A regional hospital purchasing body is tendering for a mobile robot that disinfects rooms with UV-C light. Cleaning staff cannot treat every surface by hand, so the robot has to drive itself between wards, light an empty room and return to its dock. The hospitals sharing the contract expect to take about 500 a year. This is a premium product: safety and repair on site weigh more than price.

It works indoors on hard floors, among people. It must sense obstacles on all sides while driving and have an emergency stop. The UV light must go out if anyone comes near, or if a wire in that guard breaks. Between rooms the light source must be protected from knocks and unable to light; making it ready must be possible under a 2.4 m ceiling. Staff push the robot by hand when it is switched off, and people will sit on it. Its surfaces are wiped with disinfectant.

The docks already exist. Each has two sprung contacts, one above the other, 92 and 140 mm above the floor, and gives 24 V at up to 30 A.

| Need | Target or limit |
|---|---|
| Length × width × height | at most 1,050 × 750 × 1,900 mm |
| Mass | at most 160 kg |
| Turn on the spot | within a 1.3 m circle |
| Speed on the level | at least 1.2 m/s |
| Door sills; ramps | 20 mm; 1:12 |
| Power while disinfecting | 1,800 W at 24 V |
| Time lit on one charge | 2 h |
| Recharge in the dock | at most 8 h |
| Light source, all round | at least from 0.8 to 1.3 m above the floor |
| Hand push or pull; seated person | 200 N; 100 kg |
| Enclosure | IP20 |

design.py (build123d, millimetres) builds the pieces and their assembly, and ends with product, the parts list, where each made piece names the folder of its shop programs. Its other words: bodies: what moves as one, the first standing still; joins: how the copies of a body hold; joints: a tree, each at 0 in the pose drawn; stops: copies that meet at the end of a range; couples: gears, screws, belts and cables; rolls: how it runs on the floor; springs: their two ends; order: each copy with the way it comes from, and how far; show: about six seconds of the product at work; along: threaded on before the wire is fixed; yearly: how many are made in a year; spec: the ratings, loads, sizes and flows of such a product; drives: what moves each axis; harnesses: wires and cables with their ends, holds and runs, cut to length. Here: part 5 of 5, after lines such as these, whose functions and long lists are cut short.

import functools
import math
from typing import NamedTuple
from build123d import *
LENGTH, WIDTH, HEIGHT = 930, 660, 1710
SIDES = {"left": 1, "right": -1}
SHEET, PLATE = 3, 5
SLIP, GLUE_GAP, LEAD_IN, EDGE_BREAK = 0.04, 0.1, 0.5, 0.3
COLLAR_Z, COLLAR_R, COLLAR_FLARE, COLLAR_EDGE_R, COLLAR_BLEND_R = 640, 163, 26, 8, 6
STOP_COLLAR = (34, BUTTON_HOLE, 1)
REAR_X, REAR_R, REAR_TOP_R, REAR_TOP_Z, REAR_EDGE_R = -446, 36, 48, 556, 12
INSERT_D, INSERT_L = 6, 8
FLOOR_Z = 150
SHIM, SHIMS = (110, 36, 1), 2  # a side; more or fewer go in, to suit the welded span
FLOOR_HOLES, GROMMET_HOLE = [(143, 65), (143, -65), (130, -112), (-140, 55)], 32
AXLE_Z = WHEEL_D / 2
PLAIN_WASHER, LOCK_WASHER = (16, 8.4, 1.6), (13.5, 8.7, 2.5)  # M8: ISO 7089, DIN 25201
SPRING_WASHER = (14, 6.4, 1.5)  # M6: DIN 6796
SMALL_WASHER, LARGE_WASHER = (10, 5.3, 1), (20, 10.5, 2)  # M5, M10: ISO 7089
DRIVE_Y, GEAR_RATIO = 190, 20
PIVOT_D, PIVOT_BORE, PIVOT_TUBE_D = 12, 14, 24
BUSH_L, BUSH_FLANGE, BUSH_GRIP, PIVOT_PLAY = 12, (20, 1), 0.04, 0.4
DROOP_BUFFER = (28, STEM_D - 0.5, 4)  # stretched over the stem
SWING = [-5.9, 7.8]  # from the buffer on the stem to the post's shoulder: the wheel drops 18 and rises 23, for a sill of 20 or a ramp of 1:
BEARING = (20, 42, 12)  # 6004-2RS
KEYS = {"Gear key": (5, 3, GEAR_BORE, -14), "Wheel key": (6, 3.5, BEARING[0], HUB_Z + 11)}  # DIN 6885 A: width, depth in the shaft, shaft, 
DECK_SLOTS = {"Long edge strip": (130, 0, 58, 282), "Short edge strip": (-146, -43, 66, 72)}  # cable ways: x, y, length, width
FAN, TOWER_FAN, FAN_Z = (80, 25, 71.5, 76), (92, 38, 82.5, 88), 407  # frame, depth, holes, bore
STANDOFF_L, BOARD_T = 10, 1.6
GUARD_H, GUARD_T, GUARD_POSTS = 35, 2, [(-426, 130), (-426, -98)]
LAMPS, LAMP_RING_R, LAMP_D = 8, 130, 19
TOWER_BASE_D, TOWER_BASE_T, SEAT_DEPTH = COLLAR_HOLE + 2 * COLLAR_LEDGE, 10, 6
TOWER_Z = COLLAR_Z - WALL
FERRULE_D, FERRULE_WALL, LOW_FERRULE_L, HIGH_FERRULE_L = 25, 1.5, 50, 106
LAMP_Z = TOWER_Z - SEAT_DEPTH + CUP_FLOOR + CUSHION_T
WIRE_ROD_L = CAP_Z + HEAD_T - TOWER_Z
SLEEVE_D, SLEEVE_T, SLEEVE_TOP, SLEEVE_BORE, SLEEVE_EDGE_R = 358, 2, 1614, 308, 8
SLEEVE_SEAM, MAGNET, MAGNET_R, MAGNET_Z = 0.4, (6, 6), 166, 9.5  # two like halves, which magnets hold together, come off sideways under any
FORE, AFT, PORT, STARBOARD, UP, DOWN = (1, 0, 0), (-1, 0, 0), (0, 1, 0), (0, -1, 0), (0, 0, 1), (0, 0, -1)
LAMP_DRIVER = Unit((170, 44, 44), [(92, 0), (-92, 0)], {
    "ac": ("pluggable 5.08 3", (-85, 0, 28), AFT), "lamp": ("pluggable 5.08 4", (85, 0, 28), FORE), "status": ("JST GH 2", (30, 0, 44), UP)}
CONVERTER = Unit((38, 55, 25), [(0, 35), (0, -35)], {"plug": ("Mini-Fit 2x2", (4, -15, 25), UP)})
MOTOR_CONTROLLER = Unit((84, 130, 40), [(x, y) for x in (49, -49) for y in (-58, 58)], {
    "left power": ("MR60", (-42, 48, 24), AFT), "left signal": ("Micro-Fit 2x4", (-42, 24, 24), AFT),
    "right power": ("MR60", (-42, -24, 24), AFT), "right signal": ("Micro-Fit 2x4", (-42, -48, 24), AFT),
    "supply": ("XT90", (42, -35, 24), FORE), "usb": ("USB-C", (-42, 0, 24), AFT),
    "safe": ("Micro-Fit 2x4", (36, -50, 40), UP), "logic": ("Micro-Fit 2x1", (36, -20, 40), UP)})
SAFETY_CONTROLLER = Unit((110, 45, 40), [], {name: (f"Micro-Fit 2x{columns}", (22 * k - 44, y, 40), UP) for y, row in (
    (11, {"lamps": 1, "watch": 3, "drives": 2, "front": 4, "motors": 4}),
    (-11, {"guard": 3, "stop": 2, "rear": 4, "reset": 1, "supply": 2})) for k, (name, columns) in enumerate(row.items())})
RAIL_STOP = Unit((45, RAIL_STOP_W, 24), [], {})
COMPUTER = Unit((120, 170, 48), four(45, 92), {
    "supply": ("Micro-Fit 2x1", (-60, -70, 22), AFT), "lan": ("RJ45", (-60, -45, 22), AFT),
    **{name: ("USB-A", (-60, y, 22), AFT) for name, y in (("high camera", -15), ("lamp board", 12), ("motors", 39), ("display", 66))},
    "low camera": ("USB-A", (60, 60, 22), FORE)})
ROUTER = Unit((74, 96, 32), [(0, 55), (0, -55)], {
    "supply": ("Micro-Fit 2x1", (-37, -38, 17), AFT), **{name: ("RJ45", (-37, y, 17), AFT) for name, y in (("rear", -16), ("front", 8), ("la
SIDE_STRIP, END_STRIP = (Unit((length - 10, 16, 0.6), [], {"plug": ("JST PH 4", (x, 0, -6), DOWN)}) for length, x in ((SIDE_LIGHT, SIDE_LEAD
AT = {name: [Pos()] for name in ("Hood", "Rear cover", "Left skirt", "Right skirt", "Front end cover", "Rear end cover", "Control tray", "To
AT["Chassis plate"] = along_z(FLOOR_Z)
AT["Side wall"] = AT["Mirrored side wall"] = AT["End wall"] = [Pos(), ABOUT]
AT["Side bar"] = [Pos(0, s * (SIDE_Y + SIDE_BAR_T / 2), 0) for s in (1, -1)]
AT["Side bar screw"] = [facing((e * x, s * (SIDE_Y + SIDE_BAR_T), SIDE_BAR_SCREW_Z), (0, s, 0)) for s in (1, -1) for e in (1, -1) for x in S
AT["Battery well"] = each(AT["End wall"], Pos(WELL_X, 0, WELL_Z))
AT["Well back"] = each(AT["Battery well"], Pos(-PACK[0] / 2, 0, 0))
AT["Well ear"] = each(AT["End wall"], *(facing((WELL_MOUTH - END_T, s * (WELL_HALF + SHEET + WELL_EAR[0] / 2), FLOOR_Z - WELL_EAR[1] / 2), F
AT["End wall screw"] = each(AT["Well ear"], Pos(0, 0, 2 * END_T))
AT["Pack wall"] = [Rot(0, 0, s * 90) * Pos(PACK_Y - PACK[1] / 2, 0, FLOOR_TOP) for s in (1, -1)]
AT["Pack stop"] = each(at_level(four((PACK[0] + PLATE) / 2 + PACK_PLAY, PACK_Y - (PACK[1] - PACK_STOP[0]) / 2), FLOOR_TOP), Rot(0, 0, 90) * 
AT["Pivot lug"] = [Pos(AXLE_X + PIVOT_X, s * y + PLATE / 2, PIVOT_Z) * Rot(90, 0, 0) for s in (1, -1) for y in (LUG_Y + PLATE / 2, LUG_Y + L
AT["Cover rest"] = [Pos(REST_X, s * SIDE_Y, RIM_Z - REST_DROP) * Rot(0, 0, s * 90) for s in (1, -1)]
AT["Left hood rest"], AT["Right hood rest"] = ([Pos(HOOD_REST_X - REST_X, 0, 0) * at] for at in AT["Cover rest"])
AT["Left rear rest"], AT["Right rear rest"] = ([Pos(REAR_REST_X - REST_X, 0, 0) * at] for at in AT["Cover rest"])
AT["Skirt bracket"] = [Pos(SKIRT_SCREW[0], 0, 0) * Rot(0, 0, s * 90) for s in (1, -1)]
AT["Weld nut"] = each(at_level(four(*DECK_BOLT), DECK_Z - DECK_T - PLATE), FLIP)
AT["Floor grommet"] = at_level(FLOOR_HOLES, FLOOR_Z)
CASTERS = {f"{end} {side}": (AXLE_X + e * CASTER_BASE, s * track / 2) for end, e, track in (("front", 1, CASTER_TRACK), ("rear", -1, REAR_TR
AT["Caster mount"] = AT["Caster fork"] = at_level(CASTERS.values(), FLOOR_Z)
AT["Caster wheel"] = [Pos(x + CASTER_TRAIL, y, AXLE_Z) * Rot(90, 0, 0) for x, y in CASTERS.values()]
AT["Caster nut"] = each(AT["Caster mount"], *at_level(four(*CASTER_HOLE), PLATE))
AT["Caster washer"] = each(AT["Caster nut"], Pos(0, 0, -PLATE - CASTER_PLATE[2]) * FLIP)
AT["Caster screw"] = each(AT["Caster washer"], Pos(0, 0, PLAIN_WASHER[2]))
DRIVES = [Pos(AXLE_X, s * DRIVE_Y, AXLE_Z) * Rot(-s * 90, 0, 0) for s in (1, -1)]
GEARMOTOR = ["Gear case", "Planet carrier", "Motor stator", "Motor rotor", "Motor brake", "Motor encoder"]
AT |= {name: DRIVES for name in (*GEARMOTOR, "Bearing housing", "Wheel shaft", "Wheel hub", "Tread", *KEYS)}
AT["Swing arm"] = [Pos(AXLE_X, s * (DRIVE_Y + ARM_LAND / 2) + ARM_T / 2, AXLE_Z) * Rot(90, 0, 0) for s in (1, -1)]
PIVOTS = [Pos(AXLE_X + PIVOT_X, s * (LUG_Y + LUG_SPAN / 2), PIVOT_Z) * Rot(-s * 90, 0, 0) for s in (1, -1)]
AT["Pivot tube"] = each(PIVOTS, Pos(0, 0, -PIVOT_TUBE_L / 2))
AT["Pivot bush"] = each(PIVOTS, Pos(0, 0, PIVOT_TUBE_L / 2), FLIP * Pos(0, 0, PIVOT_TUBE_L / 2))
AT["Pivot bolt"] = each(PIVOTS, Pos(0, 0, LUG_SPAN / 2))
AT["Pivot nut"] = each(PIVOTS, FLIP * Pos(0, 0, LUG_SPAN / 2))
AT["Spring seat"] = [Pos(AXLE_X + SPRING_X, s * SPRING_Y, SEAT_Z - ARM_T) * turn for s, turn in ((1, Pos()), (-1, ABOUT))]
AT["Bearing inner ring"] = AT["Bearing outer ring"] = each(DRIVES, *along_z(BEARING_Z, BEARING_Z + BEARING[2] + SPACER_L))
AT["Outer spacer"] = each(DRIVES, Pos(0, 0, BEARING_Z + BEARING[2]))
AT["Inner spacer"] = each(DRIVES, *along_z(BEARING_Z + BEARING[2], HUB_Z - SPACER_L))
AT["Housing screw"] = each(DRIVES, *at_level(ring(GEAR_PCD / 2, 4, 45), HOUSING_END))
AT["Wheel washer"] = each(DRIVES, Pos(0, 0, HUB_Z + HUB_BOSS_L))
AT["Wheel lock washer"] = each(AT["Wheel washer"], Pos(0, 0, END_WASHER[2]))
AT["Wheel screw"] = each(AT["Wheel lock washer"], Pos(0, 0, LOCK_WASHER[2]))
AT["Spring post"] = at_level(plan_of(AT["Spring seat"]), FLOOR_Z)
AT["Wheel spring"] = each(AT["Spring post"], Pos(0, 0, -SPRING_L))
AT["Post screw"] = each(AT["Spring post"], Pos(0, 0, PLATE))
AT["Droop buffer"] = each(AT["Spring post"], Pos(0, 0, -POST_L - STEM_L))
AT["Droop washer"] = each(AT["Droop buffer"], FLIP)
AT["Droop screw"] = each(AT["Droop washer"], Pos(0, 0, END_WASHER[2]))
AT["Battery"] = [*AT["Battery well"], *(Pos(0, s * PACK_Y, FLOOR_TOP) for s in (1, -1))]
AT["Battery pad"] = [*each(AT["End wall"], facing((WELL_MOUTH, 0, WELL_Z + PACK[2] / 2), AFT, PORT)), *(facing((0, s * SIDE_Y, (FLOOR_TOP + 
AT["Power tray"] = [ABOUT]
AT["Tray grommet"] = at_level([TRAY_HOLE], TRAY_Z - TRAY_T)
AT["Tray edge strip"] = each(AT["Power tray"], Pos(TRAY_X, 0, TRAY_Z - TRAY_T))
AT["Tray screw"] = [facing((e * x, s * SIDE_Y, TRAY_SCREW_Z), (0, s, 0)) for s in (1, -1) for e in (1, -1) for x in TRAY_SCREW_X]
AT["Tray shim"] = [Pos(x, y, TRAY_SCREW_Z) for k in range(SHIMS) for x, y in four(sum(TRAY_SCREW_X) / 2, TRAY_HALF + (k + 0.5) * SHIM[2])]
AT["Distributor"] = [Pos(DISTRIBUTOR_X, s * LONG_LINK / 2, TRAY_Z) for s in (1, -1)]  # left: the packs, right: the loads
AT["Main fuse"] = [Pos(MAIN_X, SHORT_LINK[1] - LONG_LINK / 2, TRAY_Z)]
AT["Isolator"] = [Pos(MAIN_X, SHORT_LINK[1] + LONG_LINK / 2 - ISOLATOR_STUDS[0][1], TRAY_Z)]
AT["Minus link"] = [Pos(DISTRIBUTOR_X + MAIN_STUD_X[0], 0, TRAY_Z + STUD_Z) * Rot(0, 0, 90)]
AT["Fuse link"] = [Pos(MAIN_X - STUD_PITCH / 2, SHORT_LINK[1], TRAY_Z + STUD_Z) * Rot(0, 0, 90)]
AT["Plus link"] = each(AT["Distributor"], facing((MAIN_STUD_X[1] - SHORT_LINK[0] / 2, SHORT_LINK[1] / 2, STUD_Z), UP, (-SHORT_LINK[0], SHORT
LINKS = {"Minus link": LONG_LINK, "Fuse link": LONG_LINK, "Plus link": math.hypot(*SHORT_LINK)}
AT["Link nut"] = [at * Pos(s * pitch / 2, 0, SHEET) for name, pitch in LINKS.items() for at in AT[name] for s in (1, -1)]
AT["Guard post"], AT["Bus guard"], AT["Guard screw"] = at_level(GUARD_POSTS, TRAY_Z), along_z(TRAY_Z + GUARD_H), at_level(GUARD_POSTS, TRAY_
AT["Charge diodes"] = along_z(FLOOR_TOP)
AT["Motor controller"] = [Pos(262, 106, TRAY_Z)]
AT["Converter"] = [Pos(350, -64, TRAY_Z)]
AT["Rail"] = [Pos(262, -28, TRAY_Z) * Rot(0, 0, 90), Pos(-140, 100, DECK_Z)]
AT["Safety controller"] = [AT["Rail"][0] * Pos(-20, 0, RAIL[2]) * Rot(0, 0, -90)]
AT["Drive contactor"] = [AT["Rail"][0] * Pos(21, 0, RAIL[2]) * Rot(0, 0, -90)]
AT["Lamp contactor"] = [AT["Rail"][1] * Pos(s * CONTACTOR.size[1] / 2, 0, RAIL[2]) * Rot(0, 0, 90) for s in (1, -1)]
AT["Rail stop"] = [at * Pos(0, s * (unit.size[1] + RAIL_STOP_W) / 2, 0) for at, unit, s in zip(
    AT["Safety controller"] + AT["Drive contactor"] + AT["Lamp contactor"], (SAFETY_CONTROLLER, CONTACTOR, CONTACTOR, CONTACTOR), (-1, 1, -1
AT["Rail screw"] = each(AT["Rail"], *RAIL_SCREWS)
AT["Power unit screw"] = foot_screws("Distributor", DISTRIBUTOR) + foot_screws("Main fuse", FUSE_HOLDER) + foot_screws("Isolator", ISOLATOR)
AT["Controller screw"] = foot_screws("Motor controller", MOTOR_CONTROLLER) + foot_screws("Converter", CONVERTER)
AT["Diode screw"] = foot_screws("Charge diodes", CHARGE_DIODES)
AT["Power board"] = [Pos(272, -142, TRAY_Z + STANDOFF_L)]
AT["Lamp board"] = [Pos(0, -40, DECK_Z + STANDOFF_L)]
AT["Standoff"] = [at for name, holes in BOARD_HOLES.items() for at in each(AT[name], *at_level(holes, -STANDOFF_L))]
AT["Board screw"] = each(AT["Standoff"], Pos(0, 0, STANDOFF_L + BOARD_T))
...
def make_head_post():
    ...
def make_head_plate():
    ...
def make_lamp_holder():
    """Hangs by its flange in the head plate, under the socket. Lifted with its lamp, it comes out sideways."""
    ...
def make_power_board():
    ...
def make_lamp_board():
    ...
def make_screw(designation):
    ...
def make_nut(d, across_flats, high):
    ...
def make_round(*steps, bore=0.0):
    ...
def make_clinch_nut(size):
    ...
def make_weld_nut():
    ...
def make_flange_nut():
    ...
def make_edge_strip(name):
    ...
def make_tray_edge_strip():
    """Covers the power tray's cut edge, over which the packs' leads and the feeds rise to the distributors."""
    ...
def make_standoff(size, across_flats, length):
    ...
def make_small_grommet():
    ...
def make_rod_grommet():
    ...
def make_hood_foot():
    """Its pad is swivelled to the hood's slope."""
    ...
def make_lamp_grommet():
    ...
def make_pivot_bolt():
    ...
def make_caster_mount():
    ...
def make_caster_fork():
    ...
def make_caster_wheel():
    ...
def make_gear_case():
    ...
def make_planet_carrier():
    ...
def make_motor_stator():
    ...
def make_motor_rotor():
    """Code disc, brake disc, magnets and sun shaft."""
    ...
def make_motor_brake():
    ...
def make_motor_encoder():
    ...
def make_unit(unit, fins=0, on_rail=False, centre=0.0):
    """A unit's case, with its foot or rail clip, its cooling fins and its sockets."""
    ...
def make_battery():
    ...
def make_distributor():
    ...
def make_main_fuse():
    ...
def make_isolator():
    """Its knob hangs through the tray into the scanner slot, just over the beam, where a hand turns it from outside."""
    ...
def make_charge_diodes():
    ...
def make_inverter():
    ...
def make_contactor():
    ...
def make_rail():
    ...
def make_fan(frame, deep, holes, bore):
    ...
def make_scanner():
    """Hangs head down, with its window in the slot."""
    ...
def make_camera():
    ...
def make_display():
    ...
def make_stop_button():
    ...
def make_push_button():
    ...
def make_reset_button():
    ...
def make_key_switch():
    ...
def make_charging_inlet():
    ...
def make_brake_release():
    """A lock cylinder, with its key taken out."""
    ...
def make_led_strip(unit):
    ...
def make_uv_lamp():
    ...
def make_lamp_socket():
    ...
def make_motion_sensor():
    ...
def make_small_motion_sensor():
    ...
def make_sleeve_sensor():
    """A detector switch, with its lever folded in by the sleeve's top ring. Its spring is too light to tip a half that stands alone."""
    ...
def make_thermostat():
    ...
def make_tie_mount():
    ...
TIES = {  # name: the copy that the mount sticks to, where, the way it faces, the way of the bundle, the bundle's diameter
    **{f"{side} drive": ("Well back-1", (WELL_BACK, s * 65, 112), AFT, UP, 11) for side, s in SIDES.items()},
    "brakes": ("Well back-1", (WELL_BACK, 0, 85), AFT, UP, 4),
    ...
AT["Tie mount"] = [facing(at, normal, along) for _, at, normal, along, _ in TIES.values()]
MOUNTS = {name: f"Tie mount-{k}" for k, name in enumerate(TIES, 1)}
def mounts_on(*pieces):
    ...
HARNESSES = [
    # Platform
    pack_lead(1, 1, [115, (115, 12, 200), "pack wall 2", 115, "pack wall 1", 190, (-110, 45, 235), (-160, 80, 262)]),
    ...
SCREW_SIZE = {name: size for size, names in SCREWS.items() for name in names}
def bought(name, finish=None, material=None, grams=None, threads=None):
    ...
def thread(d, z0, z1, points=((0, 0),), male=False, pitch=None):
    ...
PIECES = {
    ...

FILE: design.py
    "Brake release": bought("key switch 16 mm, 24 V 2 A, key trapped when on", "black paint", "zinc", 22, thread(16, 0, -16, male=True, pitch=1)),
    "Release nut": bought("panel nut M16 x 1", "nickel", "brass", 3, thread(16, 0, 3, pitch=1)),
    "Charging inlet": bought("panel socket for the hand charger, 24 V 10 A", "black plastic", "PA6", 22, thread(24, 0, -16, male=True, pitch=1)),
    "Inlet nut": bought("panel nut M24 x 1", "black plastic", "PA6", 3, thread(24, 0, 5, pitch=1)),
    "Tie mount": bought("self-adhesive cable tie mount 19 x 19, heat-stabilised", "white plastic", "PA6", 1),
    **{name: bought(size) for name, size in SCREW_SIZE.items()},
}

# ---------------------------------------------------------------- Bodies, joints and joins


def copies(*names):
    return [f"{name}-{k + 1}" for name in names for k in range(len(AT[name]))]


def share(k, count, *names):
    """The copies that belong to the k-th of count like sub-assemblies."""
    return [copy for name in names for i, copy in enumerate(copies(name)) if i * count // len(AT[name]) == k]


def joined(name, hosts, how):
    """Joins the copies of a piece, in equal shares, to their hosts."""
    return [[copy, host, how] for k, host in enumerate(hosts) for copy in share(k, len(hosts), name)]


def hinge(name, on, at, axis, **more):
    return {"name": name, "type": "hinge", "on": on, "moves": name, "at": list(at), "axis": list(axis), **more}


BODIES, JOINTS, SLEEVE_AWAY = {"chassis": ["Chassis plate-1"]}, [], 700
STOPS, COUPLES, SPRINGS, MOTORS, ROLLING = [], [], [], [], []
for k, side in enumerate(SIDES):
    sleeve, arm, wheel, rotor, n = f"{side} sleeve", f"{side} suspension", f"{side} wheel", f"{side} rotor", k + 1
    BODIES[sleeve] = share(k, 2, "Sleeve", "Sleeve foot ring", "Sleeve top ring", "Foot magnet", "Top magnet")
    JOINTS.append({"name": sleeve, "type": "slide", "on": "chassis", "moves": sleeve, "at": [0, 0, COLLAR_Z], "axis": [0, SIDES[side], 0], "range": [0, SLEEVE_AWAY], "loose": True})
    BODIES[arm] = share(k, 2, "Swing arm", "Spring seat", "Pivot tube", "Pivot bush", "Gear case", "Motor stator", "Motor brake", "Motor encoder", "Bearing housing", "Bearing outer ring", "Outer spacer", "Housing screw")
    BODIES[wheel] = share(k, 2, "Wheel shaft", "Planet carrier", "Bearing inner ring", "Inner spacer", "Wheel hub", "Tread", "Wheel washer", "Wheel lock washer", "Wheel screw", *KEYS)
    BODIES[rotor] = share(k, 2, "Motor rotor")
    JOINTS += [hinge(arm, "chassis", PIVOTS[k].position, PORT, range=SWING), hinge(wheel, arm, DRIVES[k].position, PORT), hinge(rotor, arm, DRIVES[k].position, PORT)]
    STOPS += [{"joint": arm, "at": angle, "between": [f"Spring seat-{n}", f"{stop}-{n}"]} for angle, stop in zip(SWING, ("Droop buffer", "Spring post"))]
    COUPLES.append({"follows": rotor, "drive": wheel, "ratio": GEAR_RATIO, "between": [f"Motor rotor-{n}", f"Planet carrier-{n}"], "unit": True})
    SPRINGS.append({"copy": f"Wheel spring-{n}", "from": ["chassis", list(AT["Spring post"][k].position)], "to": [arm, list(AT["Wheel spring"][k].position)]})
    MOTORS.append({"joint": wheel, "by": [f"Motor stator-{n}", f"Motor rotor-{n}"], "rated": 11, "peak": 33, "speed": round(math.degrees(1500 / AXLE_Z)), "brake": True})  # 0.62 N m a motor at 15 A, gearbox 90%, 1.5 m/s
    ROLLING.append([wheel, f"Tread-{n}"])
for k, corner in enumerate(CASTERS):
    swivel, wheel = f"{corner} swivel", f"{corner} caster"
    BODIES[swivel], BODIES[wheel] = [f"Caster fork-{k + 1}"], [f"Caster wheel-{k + 1}"]
    JOINTS += [hinge(swivel, "chassis", AT["Caster fork"][k].position, UP), hinge(wheel, swivel, AT["Caster wheel"][k].position, PORT)]
    ROLLING.append([wheel, *BODIES[wheel]])

WALLS = ["Side wall-1", "Mirrored side wall-1", "Mirrored side wall-2", "Side wall-2"]  # front left and right, rear left and right
RESTS = copies("Left hood rest", "Right hood rest", "Left rear rest", "Right rear rest")
JOINS = [
    *([copy, "Chassis plate-1", "weld"] for copy in WALLS + copies("Battery well", "Well back", "Pack wall", "Pack stop", "Pivot lug", "Skirt bracket")),  # MIG fillets, on the side away from the packs
    *joined("Well ear", copies("Battery well"), "weld"),
    *joined("Rim bracket", WALLS[:2], "weld"),
    *joined("Cover rest", WALLS[:2], "weld"),
    *([rest, wall, "weld"] for rest, wall in zip(RESTS, WALLS)),
    *joined("Weld nut", WALLS, "weld"),  # projection welds
    *joined("Spring seat", copies("Swing arm"), "weld"),
    *joined("Pivot tube", copies("Swing arm"), "weld"),
    *joined("Pivot bush", copies("Pivot tube"), "press"),
    *joined("Bearing inner ring", copies("Wheel shaft"), "press"),
    *joined("Tread", copies("Wheel hub"), "overmould"),
    *joined("Battery pad", copies("End wall", "Side bar"), "glue"),
    *joined("Tray edge strip", ["Power tray-1"], "glue"),
    *joined("Side LED strip", copies("Side bar"), "glue"),
    *joined("End LED strip", copies("End wall"), "glue"),
    *([unit, rail, "clamp"] for unit, rail in (("Safety controller-1", "Rail-1"), ("Drive contactor-1", "Rail-1"), ("Lamp contactor-1", "Rail-2"), ("Lamp contactor-2", "Rail-2"))),
    *joined("Rail stop", copies("Rail"), "clamp"),
    *joined("Skirt nut", copies("Skirt bracket"), "press"),
    *joined("Fan nut", copies("Fan wall"), "press"),
    *joined("Shelf nut", copies("Fan wall"), "press"),
    *joined("Tower fan nut", ["Tower frame-1"], "press"),
    *joined("Low lamp sleeve", ["Tower base-1"], "glue"),  # retaining compound for 200 degrees C
    *joined("High lamp sleeve", copies("Lamp holder"), "glue"),
    *joined("Lamp grommet", copies("Lamp support"), "glue"),  # silicone adhesive
    ["Collar plate-1", "Tower base-1", "glue"],  # methacrylate, as for all blocks
    *joined("Hood block", ["Hood-1"], "glue"),
    *joined("Display block", ["Hood-1"], "glue"),
    *([bezel, "Hood-1", "glue"] for bezel in copies("Low camera bezel", "High camera bezel")),
    *joined("Rear block", ["Rear cover-1"], "glue"),
    *joined("Skirt block", ["Left skirt-1", "Right skirt-1"], "glue"),
    *joined("End block", ["Front end cover-1", "Rear end cover-1"], "glue"),
    *joined("Cap block", ["Cap-1"], "glue"),
    *(join for name in BLOCKS for join in joined(f"{name} insert", copies(name), "press")),  # knurled, and melted in with a hot tip
    *joined("Corner insert", ["Corner cover-1", "Switch corner-1"], "press"),  # melted in likewise
    *(join for name in ("Sleeve foot ring", "Sleeve top ring") for join in joined(name, copies("Sleeve"), "glue")),
    *joined("Foot magnet", copies("Sleeve foot ring"), "glue"),
    *joined("Top magnet", copies("Sleeve top ring"), "glue"),
    *([MOUNTS[name], host, "glue"] for name, (host, *_) in TIES.items()),
]


# ---------------------------------------------------------------- Order of assembly


def put(names, way, travel=40):
    return {"put": names, "from": list(way), "travel": travel}


def fit(names, sign=1, travel=40):
    """Steps that bring each copy in along its own z."""
    steps = {}
    for copy in names:
        name, _, number = copy.rpartition("-")
        way = tuple(round(sign * v, 5) + 0.0 for v in AT[name][int(number) - 1].z_axis.direction)
        steps.setdefault((name, way), []).append(copy)
    return [put(group, way, travel) for (_, way), group in steps.items()]


def aside(name, first, *steps):
    return {"group": name, "steps": [{"put": first}, *steps]}


def block_groups(name):
    """Each block takes its insert before it is bonded."""
    return [aside(block, [block], *fit([insert])) for block, insert in zip(copies(name), copies(f"{name} insert"))]


def bond(blocks):
    return [{**step, "put": [f"@{block}"]} for block in blocks for step in fit([block], -1)]


def arm_weldment(k, side):
    return aside(f"{side} arm", share(k, 2, "Swing arm"), *fit(share(k, 2, "Pivot tube"), travel=90), put(share(k, 2, "Spring seat"), (0, -SIDES[side], 0)))


def drive_unit(k, side):
    own = functools.partial(share, k, 2)
    out, inward = (0, SIDES[side], 0), (0, -SIDES[side], 0)
    bearings, spacers = list(zip(own("Bearing inner ring"), own("Bearing outer ring"))), own("Inner spacer")
    return [
        aside(f"{side} shaft", own("Wheel shaft"), put(bearings[0], out, 80), put(spacers[:1], out, 80), put(own("Outer spacer"), out, 80), put(bearings[1], out, 80), put(spacers[1:], out), put(own(*KEYS), FORE)),
        aside(f"{side} tyre", own("Wheel hub"), {"put": own("Tread"), "in_place": "poured"}),  # injected round the hub in its mould
        aside(f"{side} drive", [f"@{side} arm"], *fit(own("Pivot bush")), put(own(*GEARMOTOR), inward), put([f"@{side} shaft"], out), put(own("Bearing housing"), out, 80),
              *fit(own("Housing screw"), travel=60), put([f"@{side} tyre"], out, 60), *fit(own("Wheel washer", "Wheel lock washer", "Wheel screw"))),
        put([f"@{side} drive"], DOWN, 120),
    ]


def scanner_unit(k):
    own, way = functools.partial(share, k, 2), AT["Scanner"][k].x_axis.direction
    return aside(f"scanner {k + 1}", own("Scanner bracket"), put(own("Scanner"), way), *fit(own("Scanner screw")))


def camera_unit(k, name):
    return aside(name, copies(f"{name} bracket"), put(share(k, 2, "Camera"), FORE), *fit(share(k, 2, "Camera screw")))


def pack_door(k, name, light, pad, screws, way):
    """An end wall or side bar goes on with its foam pad and its status light."""
    group = f"{name} {k + 1}".lower()
    return [aside(group, share(k, 2, name), *fit([pad, *share(k, 2, f"{light} LED strip")]), put(share(k, 2, f"{light} diffuser"), way), *fit(screws)), put([f"@{group}"], way, 140)]


def lamp_unit(k):
    """A lamp, with its holder slipped on, is clipped in sideways and let down into its cup."""
    own = functools.partial(share, k, LAMPS)
    return [aside(f"holder {k + 1}", own("Lamp holder"), put(own("High lamp sleeve"), DOWN)), aside(f"lamp {k + 1}", own("UV lamp"), put([f"@holder {k + 1}"], UP, 180)),
            {"put": [f"@lamp {k + 1}"], "path": [[0, 0, LAMP_LIFT], list(ROUND_LAMPS[k].x_axis.direction * 80)]}]


def sleeve_half(k, side):
    own, way = functools.partial(share, k, 2), (0, SIDES[side], 0)
    return [aside(f"{side} half", own("Sleeve"), put(own("Sleeve foot ring"), DOWN), put(own("Sleeve top ring"), UP), *fit(own("Foot magnet", "Top magnet"))), put([f"@{side} half"], way, SLEEVE_D)]


LAMP_LIFT = TOWER_Z - SEAT_DEPTH + LOW_FERRULE_L - LAMP_Z + 3
LIGHT_SCREWS = copies("Diffuser screw")
ORDER = [
    # Weldments
    {"put": ["Chassis plate-1"]},
    put(copies("Pivot lug"), DOWN), put(copies("Battery well", "Skirt bracket"), DOWN), put(copies("Well ear"), DOWN), put(copies("Well back"), UP, 130), put(copies("Pack stop", "Pack wall") + WALLS, UP),
    *(put([*share(k, 2, "Rim bracket", "Cover rest"), *RESTS[k::2]], way) for k, way in enumerate((PORT, STARBOARD))), *fit(copies("Weld nut")),
    *(arm_weldment(k, side) for k, side in enumerate(SIDES)),
    # Running gear
    *fit(copies("Skirt nut", "Floor grommet")), put(mounts_on("Well back", "Battery well"), DOWN, 120), put(mounts_on("Pack wall"), UP, 150),
    put(copies("Spring post"), DOWN), *fit(copies("Post screw")), put(copies("Wheel spring"), DOWN, 120),
    *(step for k, side in enumerate(SIDES) for step in drive_unit(k, side)),
    *fit(copies("Pivot bolt"), travel=110), put(copies("Droop buffer"), DOWN, 20), *fit(copies("Pivot nut", "Droop washer", "Droop screw"), travel=20),
    # Switchgear: it is wired dead, and from above
    *fit(copies("Charge diodes", "Diode screw"), travel=200),
    aside("power tray", ["Power tray-1"], put(["Tray edge strip-1"], FORE), *fit(mounts_on("Power tray") + copies("Distributor", "Main fuse", "Isolator", "Power unit screw", "Guard post", *LINKS, "Link nut"))),
    aside("control tray", ["Control tray-1"], *fit(mounts_on("Control tray") + ["Tray grommet-1"] + share(0, 2, "Rail", "Rail screw", "Standoff")), put(["Safety controller-1"], PORT, 110), put(["Drive contactor-1"], PORT, 70),
          put(["Rail stop-1"], STARBOARD, 25), put(["Rail stop-2"], PORT, 25), *fit(copies("Motor controller", "Converter", "Controller screw", "Power board") + share(0, 2, "Board screw"))),
    aside("corner", ["Corner cover-1"], *fit(share(0, 2, "Corner insert"))),
    aside("switch corner", ["Switch corner-1"], *fit(share(1, 2, "Corner insert") + copies("Reset button", "Key switch", "Switch nut"))),
    put(["@corner"], UP), put(["@switch corner"], UP), *fit(share(0, 3, "Floor screw"), travel=FLOOR_Z),
    *(put(share(k, 4, "Caster mount", "Caster fork", "Caster wheel"), DOWN) for k in range(4)), *fit(copies("Caster washer", "Caster screw", "Caster nut"), travel=18),
    put(["@power tray"], AFT, 220), {"put": ["@control tray"], "path": [[0, 0, 20], [220, 0, 0]]}, *fit(copies("Tray screw", "Bus guard", "Guard screw")),
    *(put(share(k, SHIMS, "Tray shim"), UP) for k in range(SHIMS)),
    # Deck
    scanner_unit(0), scanner_unit(1), camera_unit(0, "Low camera"),
    aside("deck", ["Deck-1"], *fit(copies(*DECK_SLOTS)), *(put([f"@{unit}"], DOWN) for unit in ("scanner 1", "scanner 2", "Low camera")), *fit(copies("Hanger screw") + mounts_on("Deck"), travel=12),
          *fit(copies("Hood post", "Hood post screw", "Hood foot nut", "Hood foot"))),
    put(["@deck"], UP, 200), *fit(copies("Deck washer", "Deck bolt", "Inverter", "Computer", "Router", "Deck unit screw") + share(1, 2, "Standoff") + ["Lamp board-1"] + share(1, 2, "Board screw")),
    aside("lamp rail", ["Rail-2"], put(["Lamp contactor-1"], FORE, 90), put(["Lamp contactor-2"], AFT, 90), put(["Rail stop-3"], FORE, 50), put(["Rail stop-4"], AFT, 50)),
    put(["@lamp rail"], UP), *fit(share(1, 2, "Rail screw") + copies("Deck earth screw")),
    *(aside(f"fan wall {k + 1}", share(k, 2, "Fan wall"), *fit(share(k, 2, "Fan nut", "Shelf nut", "Fan", "Fan screw"))) for k in range(2)),
    aside("bay", ["@fan wall 1"], put(copies("Baffle"), STARBOARD), put(["@fan wall 2"], STARBOARD)), put(["@bay"], UP, 120), *fit(copies("Fan wall screw")),
    aside("shelf", ["Driver shelf-1"], *fit(mounts_on("Driver shelf"))), put(["@shelf"], UP), *fit(copies("Shelf screw", "Lamp driver") + mounts_on("Lamp driver") + copies("Driver screw")),
    # Tower foot: its three harnesses are tied to the bare rods, and the column is lowered over them
    camera_unit(1, "High camera"),
    aside("mast", ["Tower frame-1"], *fit(copies("Tower fan nut", "Frame grommet", "Tower fan")), *fit(copies("Tower fan screw"), travel=50),
          *fit(copies("Tower base", "Collar plate")), *fit(copies("Base earth screw") + mounts_on("Tower frame", "Tower fan"), travel=12), *fit(copies("Wire rod", "Rod screw")),
          put(["Column-1"], UP, WIRE_ROD_L + 10), *fit(copies("Column screw")), put(["@High camera"], DOWN),
          *fit(copies("High hanger screw"), travel=12), *fit(copies("Low lamp sleeve", "Lamp cup", "Lamp cushion"), travel=60)),
    put(["@mast"], UP, 100), *fit(copies("Frame screw")),
    # Hood, over the bare column
    *(step for name in BLOCKS for step in block_groups(name)),
    aside("hood", ["Hood-1"], *bond(copies("Hood block", "Display block")), put(copies("Low camera bezel", "High camera bezel"), FORE),
          *fit(copies("Display", "Display clamp"), -1), *fit(copies("Display screw", "Stop collar", "Stop button", "Push button", "Button nut"), travel=45)),
    {"put": ["@hood"], "path": [[0, 0, TOWER_Z + WIRE_ROD_L - REAR_TOP_Z + 20], [LENGTH / 2, 0, 0]]}, *fit(share(0, 2, "Rim screw")),
    # Head and lamps
    *(step for k, at in enumerate(AT["Lamp support"]) for step in (
        aside(f"support {k + 1}", share(k, 4, "Lamp support"), *fit(share(k, 4, "Lamp grommet"))), put([f"@support {k + 1}"], (at * Rot(0, 0, 45)).x_axis.direction, 150))),
    *fit(copies("Support screw")),
    aside("head", ["Head plate-1"], *fit(copies("Motion sensor", "Sleeve sensor"), -1), *fit(copies("Sensor screw", "Head earth screw", "Rod grommet", "Small motion sensor", "Sensor nut", "Thermostat"))),
    *fit(copies("Head post")), put(["@head"], UP, 200), *fit(copies("Head screw"), travel=90),
    *(step for k in range(LAMPS) for step in lamp_unit(k)), *fit(copies("Lamp socket", "Socket screw")),
    aside("cap", ["Cap-1"], *bond(copies("Cap block"))), put(["@cap"], UP),
    *({"put": [screw], "path": [[0, 0, -40], list(at.x_axis.direction * 100)]} for screw, at in zip(copies("Cap screw"), AT["Cap screw"])),
    # Packs: they go in and come out with hood, deck, trays and tower in place
    put(["Battery-1"], FORE, 320), put(["Battery-2"], AFT, 320),
    *({"put": [f"Battery-{n}"], "path": [[0, s * 55, 0], [-42, 0, 0], [0, s * 220, 0]]} for n, s in ((3, 1), (4, -1))),
    *(step for k, way in enumerate((FORE, AFT)) for step in pack_door(k, "End wall", "End", f"Battery pad-{k + 1}", LIGHT_SCREWS[6 + 2 * k:8 + 2 * k], way)),
    *(step for k, way in enumerate((PORT, STARBOARD)) for step in pack_door(k, "Side bar", "Side", f"Battery pad-{k + 3}", LIGHT_SCREWS[3 * k:3 * k + 3], way)),
    *fit(copies("End wall screw", "Side bar screw")),
    # Rear cover and skirts
    aside("rear cover", ["Rear cover-1"], *bond(copies("Rear block"))),
    {"put": ["@rear cover"], "path": [[-100, -0.8, 1], [0, -20, 8], [-550, 0, 0]]}, *fit(share(1, 2, "Rim screw")),
    *(aside(name, [f"{name}-1"], *bond(share(k, 2, block))) for block, names in (("Skirt block", ("Left skirt", "Right skirt")), ("End block", ("Front end cover", "Rear end cover"))) for k, name in enumerate(names)),
    aside("pads", ["Pad bracket-1"], *fit(copies("Pad block", "Pad back screw", "Charging pad", "Pad washer", "Pad screw"), travel=30)),
    put(["@pads"], FORE, 100), *fit(copies("Pad bracket washer", "Pad bracket screw"), travel=100),
    aside("rear end", ["@Rear end cover"], *fit(copies("Charging inlet", "Inlet nut", "Brake release", "Release nut"))),
    put(["@Front end cover"], FORE, 100), put(["@rear end"], AFT, 100), put(["@Left skirt"], PORT, 180), put(["@Right skirt"], STARBOARD, 180),
    *fit(copies("Pad block screw") + copies("Floor screw")[4:] + copies("Skirt screw"), travel=18),
    *(step for k, side in enumerate(SIDES) for step in sleeve_half(k, side)),
]


def placed(name, piece):
    return [at * piece for at in AT[name]]


def screws(name):
    return placed(name, make_screw(SCREW_SIZE[name]))


if __name__ == "__main__":
    assembly = Compound(children=[
        *placed("Chassis plate", make_chassis_plate()),  # Chassis plate
        *placed("Side wall", make_side_wall()),  # Side wall
        *placed("Mirrored side wall", make_mirrored_side_wall()),  # Mirrored side wall
        *placed("Side bar", make_side_bar()),  # Side bar
        *placed("End wall", make_end_wall()),  # End wall
        *placed("Battery well", make_battery_well()),  # Battery well
        *placed("Well back", make_well_back()),  # Well back
        *placed("Well ear", make_well_ear()),  # Well ear
        *placed("Pack wall", make_pack_wall()),  # Pack wall
        *placed("Pack stop", make_pack_stop()),  # Pack stop
        *placed("Pivot lug", make_pivot_lug()),  # Pivot lug
        *placed("Rim bracket", make_rim_bracket()),  # Rim bracket
        *placed("Cover rest", make_cover_rest()),  # Cover rest
        *placed("Left hood rest", make_left_hood_rest()),  # Left hood rest
        *placed("Right hood rest", make_right_hood_rest()),  # Right hood rest
        *placed("Left rear rest", make_left_rear_rest()),  # Left rear rest
        *placed("Right rear rest", make_right_rear_rest()),  # Right rear rest
        *placed("Skirt bracket", make_skirt_bracket()),  # Skirt bracket
        *placed("Weld nut", make_weld_nut()),  # Weld nut
        *placed("Floor grommet", make_round((38, -2, 0), (GROMMET_HOLE, 0, PLATE), (38, PLATE, PLATE + 2), bore=26)),  # Floor grommet
        *placed("Tray grommet", make_small_grommet()),  # Tray grommet
        *placed("Tray edge strip", make_tray_edge_strip()),  # Tray edge strip
        *placed("Frame grommet", make_small_grommet()),  # Frame grommet
        *placed("Caster mount", make_caster_mount()),  # Caster mount
        *placed("Caster fork", make_caster_fork()),  # Caster fork
        *placed("Caster wheel", make_caster_wheel()),  # Caster wheel
        *placed("Caster washer", make_tube(*PLAIN_WASHER)),  # Caster washer
        *placed("Caster nut", make_nut(8, 13, 9.2)),  # Caster nut
        *placed("Skirt nut", make_clinch_nut(5)),  # Skirt nut

        *placed("Swing arm", make_swing_arm()),  # Swing arm
        *placed("Spring seat", make_spring_seat()),  # Spring seat
        *placed("Pivot tube", make_pivot_tube()),  # Pivot tube
        *placed("Pivot bush", make_round((PIVOT_BORE + BUSH_GRIP, -BUSH_L, 0), (BUSH_FLANGE[0], 0, BUSH_FLANGE[1]), bore=PIVOT_D + SLIP)),  # Pivot bush
        *placed("Pivot bolt", make_pivot_bolt()),  # Pivot bolt
        *placed("Pivot nut", make_nut(10, 16, 11.4)),  # Pivot nut
        *placed("Spring post", make_spring_post()),  # Spring post
        *placed("Wheel spring", make_wheel_spring()),  # Wheel spring
        *placed("Droop buffer", make_tube(*DROOP_BUFFER)),  # Droop buffer
        *placed("Droop washer", make_end_washer()),  # Droop washer
        *placed("Wheel washer", make_end_washer()),  # Wheel washer
        *placed("Gear case", make_gear_case()),  # Gear case
        *placed("Planet carrier", make_planet_carrier()),  # Planet carrier
        *placed("Motor stator", make_motor_stator()),  # Motor stator
        *placed("Motor rotor", make_motor_rotor()),  # Motor rotor
        *placed("Motor brake", make_motor_brake()),  # Motor brake
        *placed("Motor encoder", make_motor_encoder()),  # Motor encoder
        *placed("Bearing housing", make_bearing_housing()),  # Bearing housing
        *placed("Wheel hub", make_wheel_hub()),  # Wheel hub
        *placed("Bearing inner ring", make_tube(27, BEARING[0], BEARING[2])),  # Bearing inner ring
        *placed("Bearing outer ring", make_tube(BEARING[1], 27.1, BEARING[2])),  # Bearing outer ring
        *placed("Inner spacer", make_inner_spacer()),  # Inner spacer
        *placed("Outer spacer", make_outer_spacer()),  # Outer spacer
        *placed("Wheel shaft", make_wheel_shaft()),  # Wheel shaft
        *placed("Gear key", make_key("Gear key")),  # Gear key
        *placed("Wheel key", make_key("Wheel key")),  # Wheel key
        *placed("Wheel lock washer", make_tube(*LOCK_WASHER)),  # Wheel lock washer
        *placed("Tread", make_tread()),  # Tread
        *placed("Battery", make_battery()),  # Battery
        *placed("Battery pad", make_battery_pad()),  # Battery pad
        *placed("Power tray", make_power_tray()),  # Power tray
        *placed("Control tray", make_control_tray()),  # Control tray
        *placed("Tray shim", make_tray_shim()),  # Tray shim
        *placed("Distributor", make_distributor()),  # Distributor
        *placed("Main fuse", make_main_fuse()),  # Main fuse
        *placed("Isolator", make_isolator()),  # Isolator
        *placed("Plus link", make_plus_link()),  # Plus link
        *placed("Minus link", make_minus_link()),  # Minus link
        *placed("Fuse link", make_minus_link()),  # Fuse link
        *placed("Bus guard", make_bus_guard()),  # Bus guard
        *placed("Guard post", make_standoff(4, 7, GUARD_H)),  # Guard post
        *placed("Charge diodes", make_charge_diodes()),  # Charge diodes
        *placed("Link nut", make_flange_nut()),  # Link nut
        *placed("Rail", make_rail()),  # Rail
        *placed("Rail stop", make_unit(RAIL_STOP, on_rail=True)),  # Rail stop
        *placed("Motor controller", make_unit(MOTOR_CONTROLLER, fins=4)),  # Motor controller
        *placed("Safety controller", make_unit(SAFETY_CONTROLLER, on_rail=True)),  # Safety controller
        *placed("Converter", make_unit(CONVERTER)),  # Converter
        *placed("Drive contactor", make_contactor()),  # Drive contactor
        *placed("Lamp contactor", make_contactor()),  # Lamp contactor
        *placed("Power board", make_power_board()),  # Power board
        *placed("Lamp board", make_lamp_board()),  # Lamp board
        *placed("Standoff", make_standoff(3, 5.5, STANDOFF_L)),  # Standoff
        *placed("Side LED strip", make_led_strip(SIDE_STRIP)),  # Side LED strip
        *placed("End LED strip", make_led_strip(END_STRIP)),  # End LED strip
        *placed("Side diffuser", make_side_diffuser()),  # Side diffuser
        *placed("End diffuser", make_end_diffuser()),  # End diffuser
        *placed("Deck", make_deck()),  # Deck
        *placed("Deck washer", make_tube(*LARGE_WASHER)),  # Deck washer
        *placed("Long edge strip", make_edge_strip("Long edge strip")),  # Long edge strip
        *placed("Short edge strip", make_edge_strip("Short edge strip")),  # Short edge strip
        *placed("Scanner", make_scanner()),  # Scanner
        *placed("Scanner bracket", make_scanner_bracket()),  # Scanner bracket
        *placed("Low camera bracket", make_low_camera_bracket()),  # Low camera bracket
        *placed("High camera bracket", make_high_camera_bracket()),  # High camera bracket
        *placed("Fan wall", make_fan_wall()),  # Fan wall
        *placed("Baffle", make_baffle()),  # Baffle
        *placed("Tower frame", make_tower_frame()),  # Tower frame
        *placed("Camera", make_camera()),  # Camera
        *placed("Inverter", make_inverter()),  # Inverter
        *placed("Computer", make_unit(COMPUTER, fins=11)),  # Computer
        *placed("Router", make_unit(ROUTER)),  # Router
        *placed("Fan", make_fan(*FAN)),  # Fan
        *placed("Fan nut", make_clinch_nut(4)),  # Fan nut
        *placed("Tower fan", make_fan(*TOWER_FAN)),  # Tower fan
        *placed("Tower fan nut", make_clinch_nut(4)),  # Tower fan nut
        *placed("Shelf nut", make_clinch_nut(4)),  # Shelf nut
        *placed("Driver shelf", make_driver_shelf()),  # Driver shelf
        *placed("Lamp driver", make_unit(LAMP_DRIVER)),  # Lamp driver
        *placed("Tower base", make_tower_base()),  # Tower base
        *placed("Collar plate", make_collar_plate()),  # Collar plate
        *placed("Column", make_column()),  # Column
        *placed("Wire rod", make_wire_rod()),  # Wire rod
        *placed("Rod grommet", make_rod_grommet()),  # Rod grommet
        *placed("Low lamp sleeve", make_low_lamp_sleeve()),  # Low lamp sleeve
        *placed("High lamp sleeve", make_high_lamp_sleeve()),  # High lamp sleeve
        *placed("Lamp support", make_lamp_support()),  # Lamp support
        *placed("Lamp cup", make_lamp_cup()),  # Lamp cup
        *placed("Lamp cushion", make_lamp_cushion()),  # Lamp cushion
        *placed("Lamp grommet", make_lamp_grommet()),  # Lamp grommet
        *placed("Head post", make_head_post()),  # Head post
        *placed("Head plate", make_head_plate()),  # Head plate
        *placed("Lamp holder", make_lamp_holder()),  # Lamp holder
        *placed("UV lamp", make_uv_lamp()),  # UV lamp
        *placed("Lamp socket", make_lamp_socket()),  # Lamp socket
        *placed("Motion sensor", make_motion_sensor()),  # Motion sensor
        *placed("Small motion sensor", make_small_motion_sensor()),  # Small motion sensor
        *placed("Sensor nut", make_nut(16, 19, 3)),  # Sensor nut
        *placed("Sleeve sensor", make_sleeve_sensor()),  # Sleeve sensor
        *placed("Thermostat", make_thermostat()),  # Thermostat
        *placed("Cap", make_cap()),  # Cap
        *placed("Hood", make_hood()),  # Hood
        *placed("Left skirt", make_left_skirt()),  # Left skirt
        *placed("Right skirt", make_right_skirt()),  # Right skirt
        *placed("Front end cover", make_front_end_cover()),  # Front end cover
        *placed("Rear end cover", make_rear_end_cover()),  # Rear end cover
        *placed("Rear cover", make_rear_cover()),  # Rear cover
        *placed("Sleeve", make_sleeve()),  # Sleeve
        *placed("Sleeve foot ring", make_sleeve_foot_ring()),  # Sleeve foot ring
        *placed("Sleeve top ring", make_sleeve_top_ring()),  # Sleeve top ring
        *placed("Foot magnet", make_round((MAGNET[0], -MAGNET[1], 0))),  # Foot magnet
        *placed("Top magnet", make_round((MAGNET[0], -MAGNET[1], 0))),  # Top magnet
        *placed("Low camera bezel", make_low_camera_bezel()),  # Low camera bezel
        *placed("High camera bezel", make_high_camera_bezel()),  # High camera bezel
        *placed("Corner cover", make_corner_cover()),  # Corner cover
        *placed("Switch corner", make_switch_corner()),  # Switch corner
        *placed("Hood post", make_hood_post()),  # Hood post
        *placed("Hood foot", make_hood_foot()),  # Hood foot
        *placed("Hood foot nut", make_nut(8, 13, 6.8)),  # Hood foot nut
        *placed("Hood block", make_hood_block()),  # Hood block
        *placed("Rear block", make_rear_block()),  # Rear block
        *placed("Display block", make_cover_block()),  # Display block
        *placed("Skirt block", make_cover_block()),  # Skirt block
        *placed("End block", make_cover_block()),  # End block
        *placed("Cap block", make_cover_block()),  # Cap block
        *placed("Hood block insert", make_round((INSERT_D, -INSERT_L, 0), bore=5)),  # Hood block insert
        *placed("Rear block insert", make_round((INSERT_D, -INSERT_L, 0), bore=5)),  # Rear block insert
        *placed("Display block insert", make_round((INSERT_D, -INSERT_L, 0), bore=5)),  # Display block insert
        *placed("Skirt block insert", make_round((INSERT_D, -INSERT_L, 0), bore=5)),  # Skirt block insert
        *placed("End block insert", make_round((INSERT_D, -INSERT_L, 0), bore=5)),  # End block insert
        *placed("Cap block insert", make_round((INSERT_D, -INSERT_L, 0), bore=5)),  # Cap block insert
        *placed("Corner insert", make_round((INSERT_D, -INSERT_L, 0), bore=5)),  # Corner insert
        *placed("Display", make_display()),  # Display
        *placed("Display clamp", make_display_clamp()),  # Display clamp
        *placed("Stop button", make_stop_button()),  # Stop button
        *placed("Stop collar", make_tube(*STOP_COLLAR)),  # Stop collar
        *placed("Push button", make_push_button()),  # Push button
        *placed("Button nut", make_nut(22, 26, 5)),  # Button nut
        *placed("Reset button", make_reset_button()),  # Reset button
        *placed("Key switch", make_key_switch()),  # Key switch
        *placed("Switch nut", make_nut(16, 19, 3)),  # Switch nut
        *placed("Pad block", make_pad_block()),  # Pad block
        *placed("Pad bracket", make_pad_bracket()),  # Pad bracket
        *placed("Pad bracket washer", make_tube(*SMALL_WASHER)),  # Pad bracket washer
        *placed("Charging pad", make_charging_pad()),  # Charging pad
        *placed("Pad washer", make_tube(*SPRING_WASHER)),  # Pad washer
        *placed("Brake release", make_brake_release()),  # Brake release
        *placed("Release nut", make_nut(16, 19, 3)),  # Release nut
        *placed("Charging inlet", make_charging_inlet()),  # Charging inlet
        *placed("Inlet nut", make_nut(24, 29, 5)),  # Inlet nut
        *placed("Tie mount", make_tie_mount()),  # Tie mount
        *screws("Board screw"),  # Board screw
        *screws("Camera screw"),  # Camera screw
        *screws("Socket screw"),  # Socket screw
        *screws("Sensor screw"),  # Sensor screw
        *screws("Rail screw"),  # Rail screw
        *screws("Deck earth screw"),  # Deck earth screw
        *screws("Base earth screw"),  # Base earth screw
        *screws("Head earth screw"),  # Head earth screw
        *screws("Power unit screw"),  # Power unit screw
        *screws("Controller screw"),  # Controller screw
        *screws("Hanger screw"),  # Hanger screw
        *screws("High hanger screw"),  # High hanger screw
        *screws("Fan wall screw"),  # Fan wall screw
        *screws("Shelf screw"),  # Shelf screw
        *screws("Driver screw"),  # Driver screw
        *screws("Deck unit screw"),  # Deck unit screw
        *screws("Fan screw"),  # Fan screw
        *screws("Scanner screw"),  # Scanner screw
        *screws("Rim screw"),  # Rim screw
        *screws("Display screw"),  # Display screw
        *screws("Side bar screw"),  # Side bar screw
        *screws("Guard screw"),  # Guard screw
        *screws("Diode screw"),  # Diode screw
        *screws("Tower fan screw"),  # Tower fan screw
        *screws("End wall screw"),  # End wall screw
        *screws("Floor screw"),  # Floor screw
        *screws("Pad screw"),  # Pad screw
        *screws("Cap screw"),  # Cap screw
        *screws("Housing screw"),  # Housing screw
        *screws("Frame screw"),  # Frame screw
        *screws("Column screw"),  # Column screw
        *screws("Head screw"),  # Head screw
        *screws("Deck bolt"),  # Deck bolt
        *screws("Support screw"),  # Support screw
        *screws("Diffuser screw"),  # Diffuser screw
        *screws("Tray screw"),  # Tray screw
        *screws("Pad block screw"),  # Pad block screw
        *screws("Pad back screw"),  # Pad back screw
        *screws("Pad bracket screw"),  # Pad bracket screw
        *screws("Hood post screw"),  # Hood post screw
        *screws("Rod screw"),  # Rod screw
        *screws("Skirt screw"),  # Skirt screw
        *screws("Post screw"),  # Post screw
        *screws("Droop screw"),  # Droop screw
        *screws("Caster screw"),  # Caster screw
        *screws("Wheel screw"),  # Wheel screw
    ])

product = {
    "name": "UV-C disinfection robot",
    "yearly": 500,
    "pieces": PIECES,
    "bodies": BODIES,
    "joins": JOINS,
    "joints": JOINTS,
    "stops": STOPS,
    "couples": COUPLES,
    "springs": SPRINGS,
    "drives": MOTORS,
    "rolls": {"along": FORE, "wheels": ROLLING},
    "harnesses": HARNESSES,
    "order": ORDER,
    "show": [
        {"move": {f"{side} sleeve": SLEEVE_AWAY for side in SIDES}, "seconds": 1.5},
        {"light": True, "seconds": 0.5},
        {"move": {"roll": -450}, "seconds": 1.5},
        {"move": {"roll": -370, **{f"{corner} swivel": 180 for corner in CASTERS}}, "seconds": 1},
        {"move": {"roll": 450}, "seconds": 2},
    ],
    "spec": {"size": [LENGTH, WIDTH, HEIGHT], "grams": 146000, "volts": 24, "watts": 1800, "ip": 20, "run_hours": 2},
}
